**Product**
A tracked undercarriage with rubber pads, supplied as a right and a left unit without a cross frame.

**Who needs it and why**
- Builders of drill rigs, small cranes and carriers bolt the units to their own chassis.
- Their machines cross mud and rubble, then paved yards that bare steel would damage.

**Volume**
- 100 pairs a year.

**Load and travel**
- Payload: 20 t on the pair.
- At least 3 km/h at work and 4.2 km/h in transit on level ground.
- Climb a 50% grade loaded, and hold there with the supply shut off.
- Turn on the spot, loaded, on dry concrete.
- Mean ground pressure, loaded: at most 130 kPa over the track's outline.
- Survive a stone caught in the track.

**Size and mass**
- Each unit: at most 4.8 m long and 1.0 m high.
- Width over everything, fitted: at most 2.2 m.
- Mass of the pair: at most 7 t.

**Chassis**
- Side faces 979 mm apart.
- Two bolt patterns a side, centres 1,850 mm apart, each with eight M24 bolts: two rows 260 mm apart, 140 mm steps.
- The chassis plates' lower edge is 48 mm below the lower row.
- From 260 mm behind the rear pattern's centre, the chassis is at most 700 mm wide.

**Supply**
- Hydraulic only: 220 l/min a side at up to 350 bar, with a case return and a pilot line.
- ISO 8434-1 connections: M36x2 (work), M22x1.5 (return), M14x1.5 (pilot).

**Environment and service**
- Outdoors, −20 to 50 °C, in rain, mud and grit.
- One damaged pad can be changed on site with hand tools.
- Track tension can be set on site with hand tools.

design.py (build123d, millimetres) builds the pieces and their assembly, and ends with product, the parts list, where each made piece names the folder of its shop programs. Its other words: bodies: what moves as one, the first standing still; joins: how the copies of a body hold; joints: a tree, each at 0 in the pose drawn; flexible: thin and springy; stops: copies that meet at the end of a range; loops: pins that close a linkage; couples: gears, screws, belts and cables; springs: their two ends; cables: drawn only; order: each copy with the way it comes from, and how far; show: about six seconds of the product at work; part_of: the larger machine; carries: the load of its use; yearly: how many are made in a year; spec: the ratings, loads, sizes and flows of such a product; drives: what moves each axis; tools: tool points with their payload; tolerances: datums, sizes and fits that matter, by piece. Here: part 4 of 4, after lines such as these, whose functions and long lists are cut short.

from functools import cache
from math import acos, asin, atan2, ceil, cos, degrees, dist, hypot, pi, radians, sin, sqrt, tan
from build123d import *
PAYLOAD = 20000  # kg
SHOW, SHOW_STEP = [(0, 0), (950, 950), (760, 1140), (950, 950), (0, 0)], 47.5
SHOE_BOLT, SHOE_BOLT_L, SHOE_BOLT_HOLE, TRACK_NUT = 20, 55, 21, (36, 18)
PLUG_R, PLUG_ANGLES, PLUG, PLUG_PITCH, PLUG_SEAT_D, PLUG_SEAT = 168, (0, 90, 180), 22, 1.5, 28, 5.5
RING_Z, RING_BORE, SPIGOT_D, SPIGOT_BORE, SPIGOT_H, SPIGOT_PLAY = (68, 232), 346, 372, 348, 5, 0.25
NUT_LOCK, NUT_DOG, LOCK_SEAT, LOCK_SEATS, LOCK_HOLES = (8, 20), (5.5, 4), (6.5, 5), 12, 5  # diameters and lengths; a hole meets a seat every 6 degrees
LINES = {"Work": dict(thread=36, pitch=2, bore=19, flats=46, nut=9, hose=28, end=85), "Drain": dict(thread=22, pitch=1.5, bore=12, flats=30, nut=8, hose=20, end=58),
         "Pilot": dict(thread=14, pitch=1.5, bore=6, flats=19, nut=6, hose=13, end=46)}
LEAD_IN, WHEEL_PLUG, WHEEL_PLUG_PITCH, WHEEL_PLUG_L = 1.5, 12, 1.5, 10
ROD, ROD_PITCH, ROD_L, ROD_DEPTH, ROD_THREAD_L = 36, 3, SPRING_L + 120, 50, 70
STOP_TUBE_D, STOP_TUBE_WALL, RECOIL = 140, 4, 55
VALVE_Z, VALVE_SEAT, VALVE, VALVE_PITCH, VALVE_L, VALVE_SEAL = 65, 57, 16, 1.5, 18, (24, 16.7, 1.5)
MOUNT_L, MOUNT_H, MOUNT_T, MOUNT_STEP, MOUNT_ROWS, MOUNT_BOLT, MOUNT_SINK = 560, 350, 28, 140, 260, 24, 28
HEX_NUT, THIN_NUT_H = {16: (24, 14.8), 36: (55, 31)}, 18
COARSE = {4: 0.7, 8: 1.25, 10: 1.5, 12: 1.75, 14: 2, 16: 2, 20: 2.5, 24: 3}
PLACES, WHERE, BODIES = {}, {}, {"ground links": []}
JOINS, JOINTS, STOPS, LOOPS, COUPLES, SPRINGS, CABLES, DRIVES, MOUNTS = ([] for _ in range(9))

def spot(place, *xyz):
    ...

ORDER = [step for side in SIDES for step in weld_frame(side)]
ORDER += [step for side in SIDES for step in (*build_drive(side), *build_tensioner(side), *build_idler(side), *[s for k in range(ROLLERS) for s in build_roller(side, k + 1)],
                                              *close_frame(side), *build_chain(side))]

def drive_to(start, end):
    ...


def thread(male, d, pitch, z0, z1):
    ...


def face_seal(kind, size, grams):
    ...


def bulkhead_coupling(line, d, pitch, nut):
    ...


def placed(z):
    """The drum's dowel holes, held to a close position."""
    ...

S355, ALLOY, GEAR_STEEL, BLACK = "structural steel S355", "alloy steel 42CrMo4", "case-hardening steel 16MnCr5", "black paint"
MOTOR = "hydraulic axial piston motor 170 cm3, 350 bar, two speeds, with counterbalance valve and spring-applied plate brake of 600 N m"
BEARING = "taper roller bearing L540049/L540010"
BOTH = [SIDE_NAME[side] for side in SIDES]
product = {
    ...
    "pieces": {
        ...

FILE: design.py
        "Motor shaft": {"bought": MOTOR, "material": "steel", "grams": 14000},
        "Bearing cone": {"bought": BEARING, "material": "steel", "grams": 2500},
        "Bearing cup": {"bought": BEARING, "material": "steel", "grams": 1000},
        "First needle cage": {"bought": "needle roller cage K50x58x35", "material": "steel", "grams": 120},
        "Second needle cage": {"bought": "needle roller cage K60x75x42", "material": "steel", "grams": 240},
        **face_seal("Drive", "270 x 306 x 32", 1300), **face_seal("Idler", "94 x 114 x 26", 220), **face_seal("Roller", "74 x 94 x 26", 150),

        "Track seal": {"bought": "polyurethane track pin seal 37 x 60.5 x 10", "material": "TPU", "finish": "black rubber", "grams": 12},
        "Master seal": {"bought": "polyurethane master pin seal 37 x 60.5 x 14", "material": "TPU", "finish": "black rubber", "grams": 20},
        "Grease valve": {"bought": "track adjuster grease valve M16x1.5", "material": "steel", "finish": "zinc steel", "grams": 130, "threads": thread(True, VALVE, VALVE_PITCH, 0, -VALVE_L)},
        "Valve seal": {"bought": "bonded sealing washer 16.7 x 24 x 1.5, steel with an NBR lip, 1000 bar", "material": "steel", "finish": "zinc steel", "grams": 3},
        "Piston seal": {"bought": "polyurethane U-cup piston seal 80 x 65 x 13 with acetal back-up ring, 700 bar", "material": "TPU", "finish": "black rubber", "grams": 24},
        "Guide band": {"bought": "bronze-filled PTFE guide tape 24.5 x 1.5, cut from the roll for bore 80", "material": "PTFE", "finish": "bronze", "grams": 28, "flexible": True},
        "Wiper": {"bought": "polyurethane lip wiper 80 x 90 x 6/10", "material": "TPU", "finish": "black rubber", "grams": 8},
        "Oil plug": {"bought": "DIN 908 screw plug M22x1.5", "material": "steel", "finish": BLACK, "grams": 48, "threads": thread(True, PLUG, PLUG_PITCH, 0, -12)},
        "Plug ring": {"bought": "DIN 7603 copper sealing ring A22x27", "material": "copper", "finish": "copper", "grams": 3},
        "Wheel plug": {"bought": "DIN 906 taper plug M12x1.5", "material": "steel", "grams": 7, "threads": thread(True, WHEEL_PLUG, WHEEL_PLUG_PITCH, 0, -WHEEL_PLUG_L)},
        **{name: piece for line, size in LINES.items() for name, piece in bulkhead_coupling(line, size["thread"], size["pitch"], size["nut"]).items()},
        "Tie rod nut": {"bought": "hexagon nut M36x3, class 10", "material": "steel", "grams": 390, "threads": thread(False, ROD, ROD_PITCH, 0, HEX_NUT[ROD][1])},
        "Tie rod lock nut": {"bought": "thin hexagon nut M36x3", "material": "steel", "grams": 220, "threads": thread(False, ROD, ROD_PITCH, 0, THIN_NUT_H)},
        "Drum O-ring": {"bought": "ORING 380x3.5"}, "Motor O-ring": {"bought": "ORING 161x2.5"},
        "Idler O-ring": {"bought": "ORING 61x2.5"}, "Roller O-ring": {"bought": "ORING 41x2.5"},
        "Idler dowel": {"bought": "ISO2338 16x120"}, "Roller dowel": {"bought": "ISO2338 10x65"}, "Seat peg": {"bought": "ISO2338 16x40"},
        "Drum dowel": {"bought": "ISO2338 16x40"}, "Post dowel": {"bought": "ISO2338 20x40"},
        "Drum screw": {"bought": "ISO4762 M14x200", "finish": BLACK}, "Cap screw, thread lock": {"bought": "ISO4762 M16x45", "finish": BLACK},
        "Motor screw": {"bought": "ISO4762 M16x40"}, "Yoke screw, thread lock": {"bought": "ISO4762 M16x60"},
        "Carrier screw, thread lock": {"bought": "ISO10642 M12x30"}, "Skid screw, thread lock": {"bought": "ISO10642 M12x40", "finish": BLACK},
        "Ring nut lock, thread lock": {"bought": "set screw with dog point M8x20, ISO 4028", "material": "steel", "finish": "blackened steel", "grams": 5,
                                       "threads": thread(True, NUT_LOCK[0], COARSE[NUT_LOCK[0]], 0, NUT_DOG[1] - NUT_LOCK[1])},
        "Roller bolt, thread lock": {"bought": "ISO4017 M16x45", "finish": BLACK}, "Cover screw, thread lock": {"bought": "ISO4017 M10x16", "finish": "blackened steel"},
        "Name plate screw, thread lock": {"bought": "ISO7380 M4x10", "finish": "zinc steel"},
        "Shoe bolt": {"bought": "ISO4017 M20x55", "finish": "blackened steel"},
        "Shoe nut": {"bought": "square track nut M20, 36 x 36 x 18", "material": "steel", "finish": "blackened steel", "grams": 135,
                     "threads": thread(False, SHOE_BOLT, COARSE[SHOE_BOLT], 0, TRACK_NUT[1])},
        "Pad nut": {"bought": "ISO7040 M16", "finish": "zinc steel"},
    },
    "bodies": BODIES,
    "joins": JOINS,
    "joints": JOINTS,
    "stops": STOPS,
    "loops": LOOPS,
    "couples": COUPLES,
    "springs": SPRINGS,
    # Each motor gives 170 cm3 x 350 bar / 2 pi = 947 N m; through 43.6 : 1 at 92% that is 38 kN m at the sprocket, and 25 kN m at 230 bar.
    # At 25 kN m each of the first stage's three planets takes 7 kN a mesh, and each of the second's four 30 kN: 1140 MPa on the sun's flanks
    # before load factors, and 59 kN on two cages that are rated 200 kN together, for 13 000 hours.
    # 220 l/min give 3.4 km/h, and 4.8 km/h at 70% of the torque in the high speed. Each drum is half full of gear oil; rollers and idlers are oiled for life.
    "drives": DRIVES,
    # Supply: oil from the machine's pump, 350 bar and 220 l/min a side. There is no electric part and no sensor.
    # Each motor: work lines A and B (19 mm bore) from the machine's travel valve, a case drain (12 mm) to the tank, and a pilot line (6 mm) that selects
    # the high speed. Pressure in A or B lifts the brake; the machine's stop button centres the valve, and the springs close the brake.
    "cables": CABLES,
    "tolerances": {
        "Hub": {"general": "ISO 2768-mK", "datums": [[SPIGOT_D / 2 + 4, 0, RING_Z[0]], [(SPIGOT_D - SPIGOT_PLAY) / 2, 0, RING_Z[0] + 2]], "features": placed(RING_Z[0] - 10)},
        "Ring gear": {"general": "ISO 2768-mK", "datums": [[SPIGOT_D / 2 + 1, 0, RING_Z[0]], [SPIGOT_D / 2, 0, RING_Z[0] + 2]], "features": placed(RING_Z[0] + 10)},
        # Each plate is screwed to its carrier when the holes for pins and dowels are finished; their programs show the lone pieces
        "together": [["Second carrier", "Second carrier plate"]],
    },
    "order": ORDER,
    "tools": [{"on": name, "at": spot(WHERE[name], 0, 0, MOUNT_T), "payload_kg": PAYLOAD / 4} for name in MOUNTS],
    "carries": [{"on": MOUNTS, "newtons": round(PAYLOAD * 9.81)}],
    "show": [*[step for start, end in zip(SHOW, SHOW[1:]) for step in drive_to(start, end)],
             {"move": {f"{side} recoil": -RECOIL for side in BOTH}, "seconds": 0.3}, {"move": {f"{side} recoil": 0 for side in BOTH}, "seconds": 0.2},
             {"move": {f"{side} adjuster": -60 for side in BOTH}, "seconds": 0.4}, {"move": {f"{side} adjuster": 0 for side in BOTH}, "seconds": 0.4}],
    "spec": {"grams": 5400000,
             "use": "vehicle, outdoor", "celsius": [-20, 50]},
}
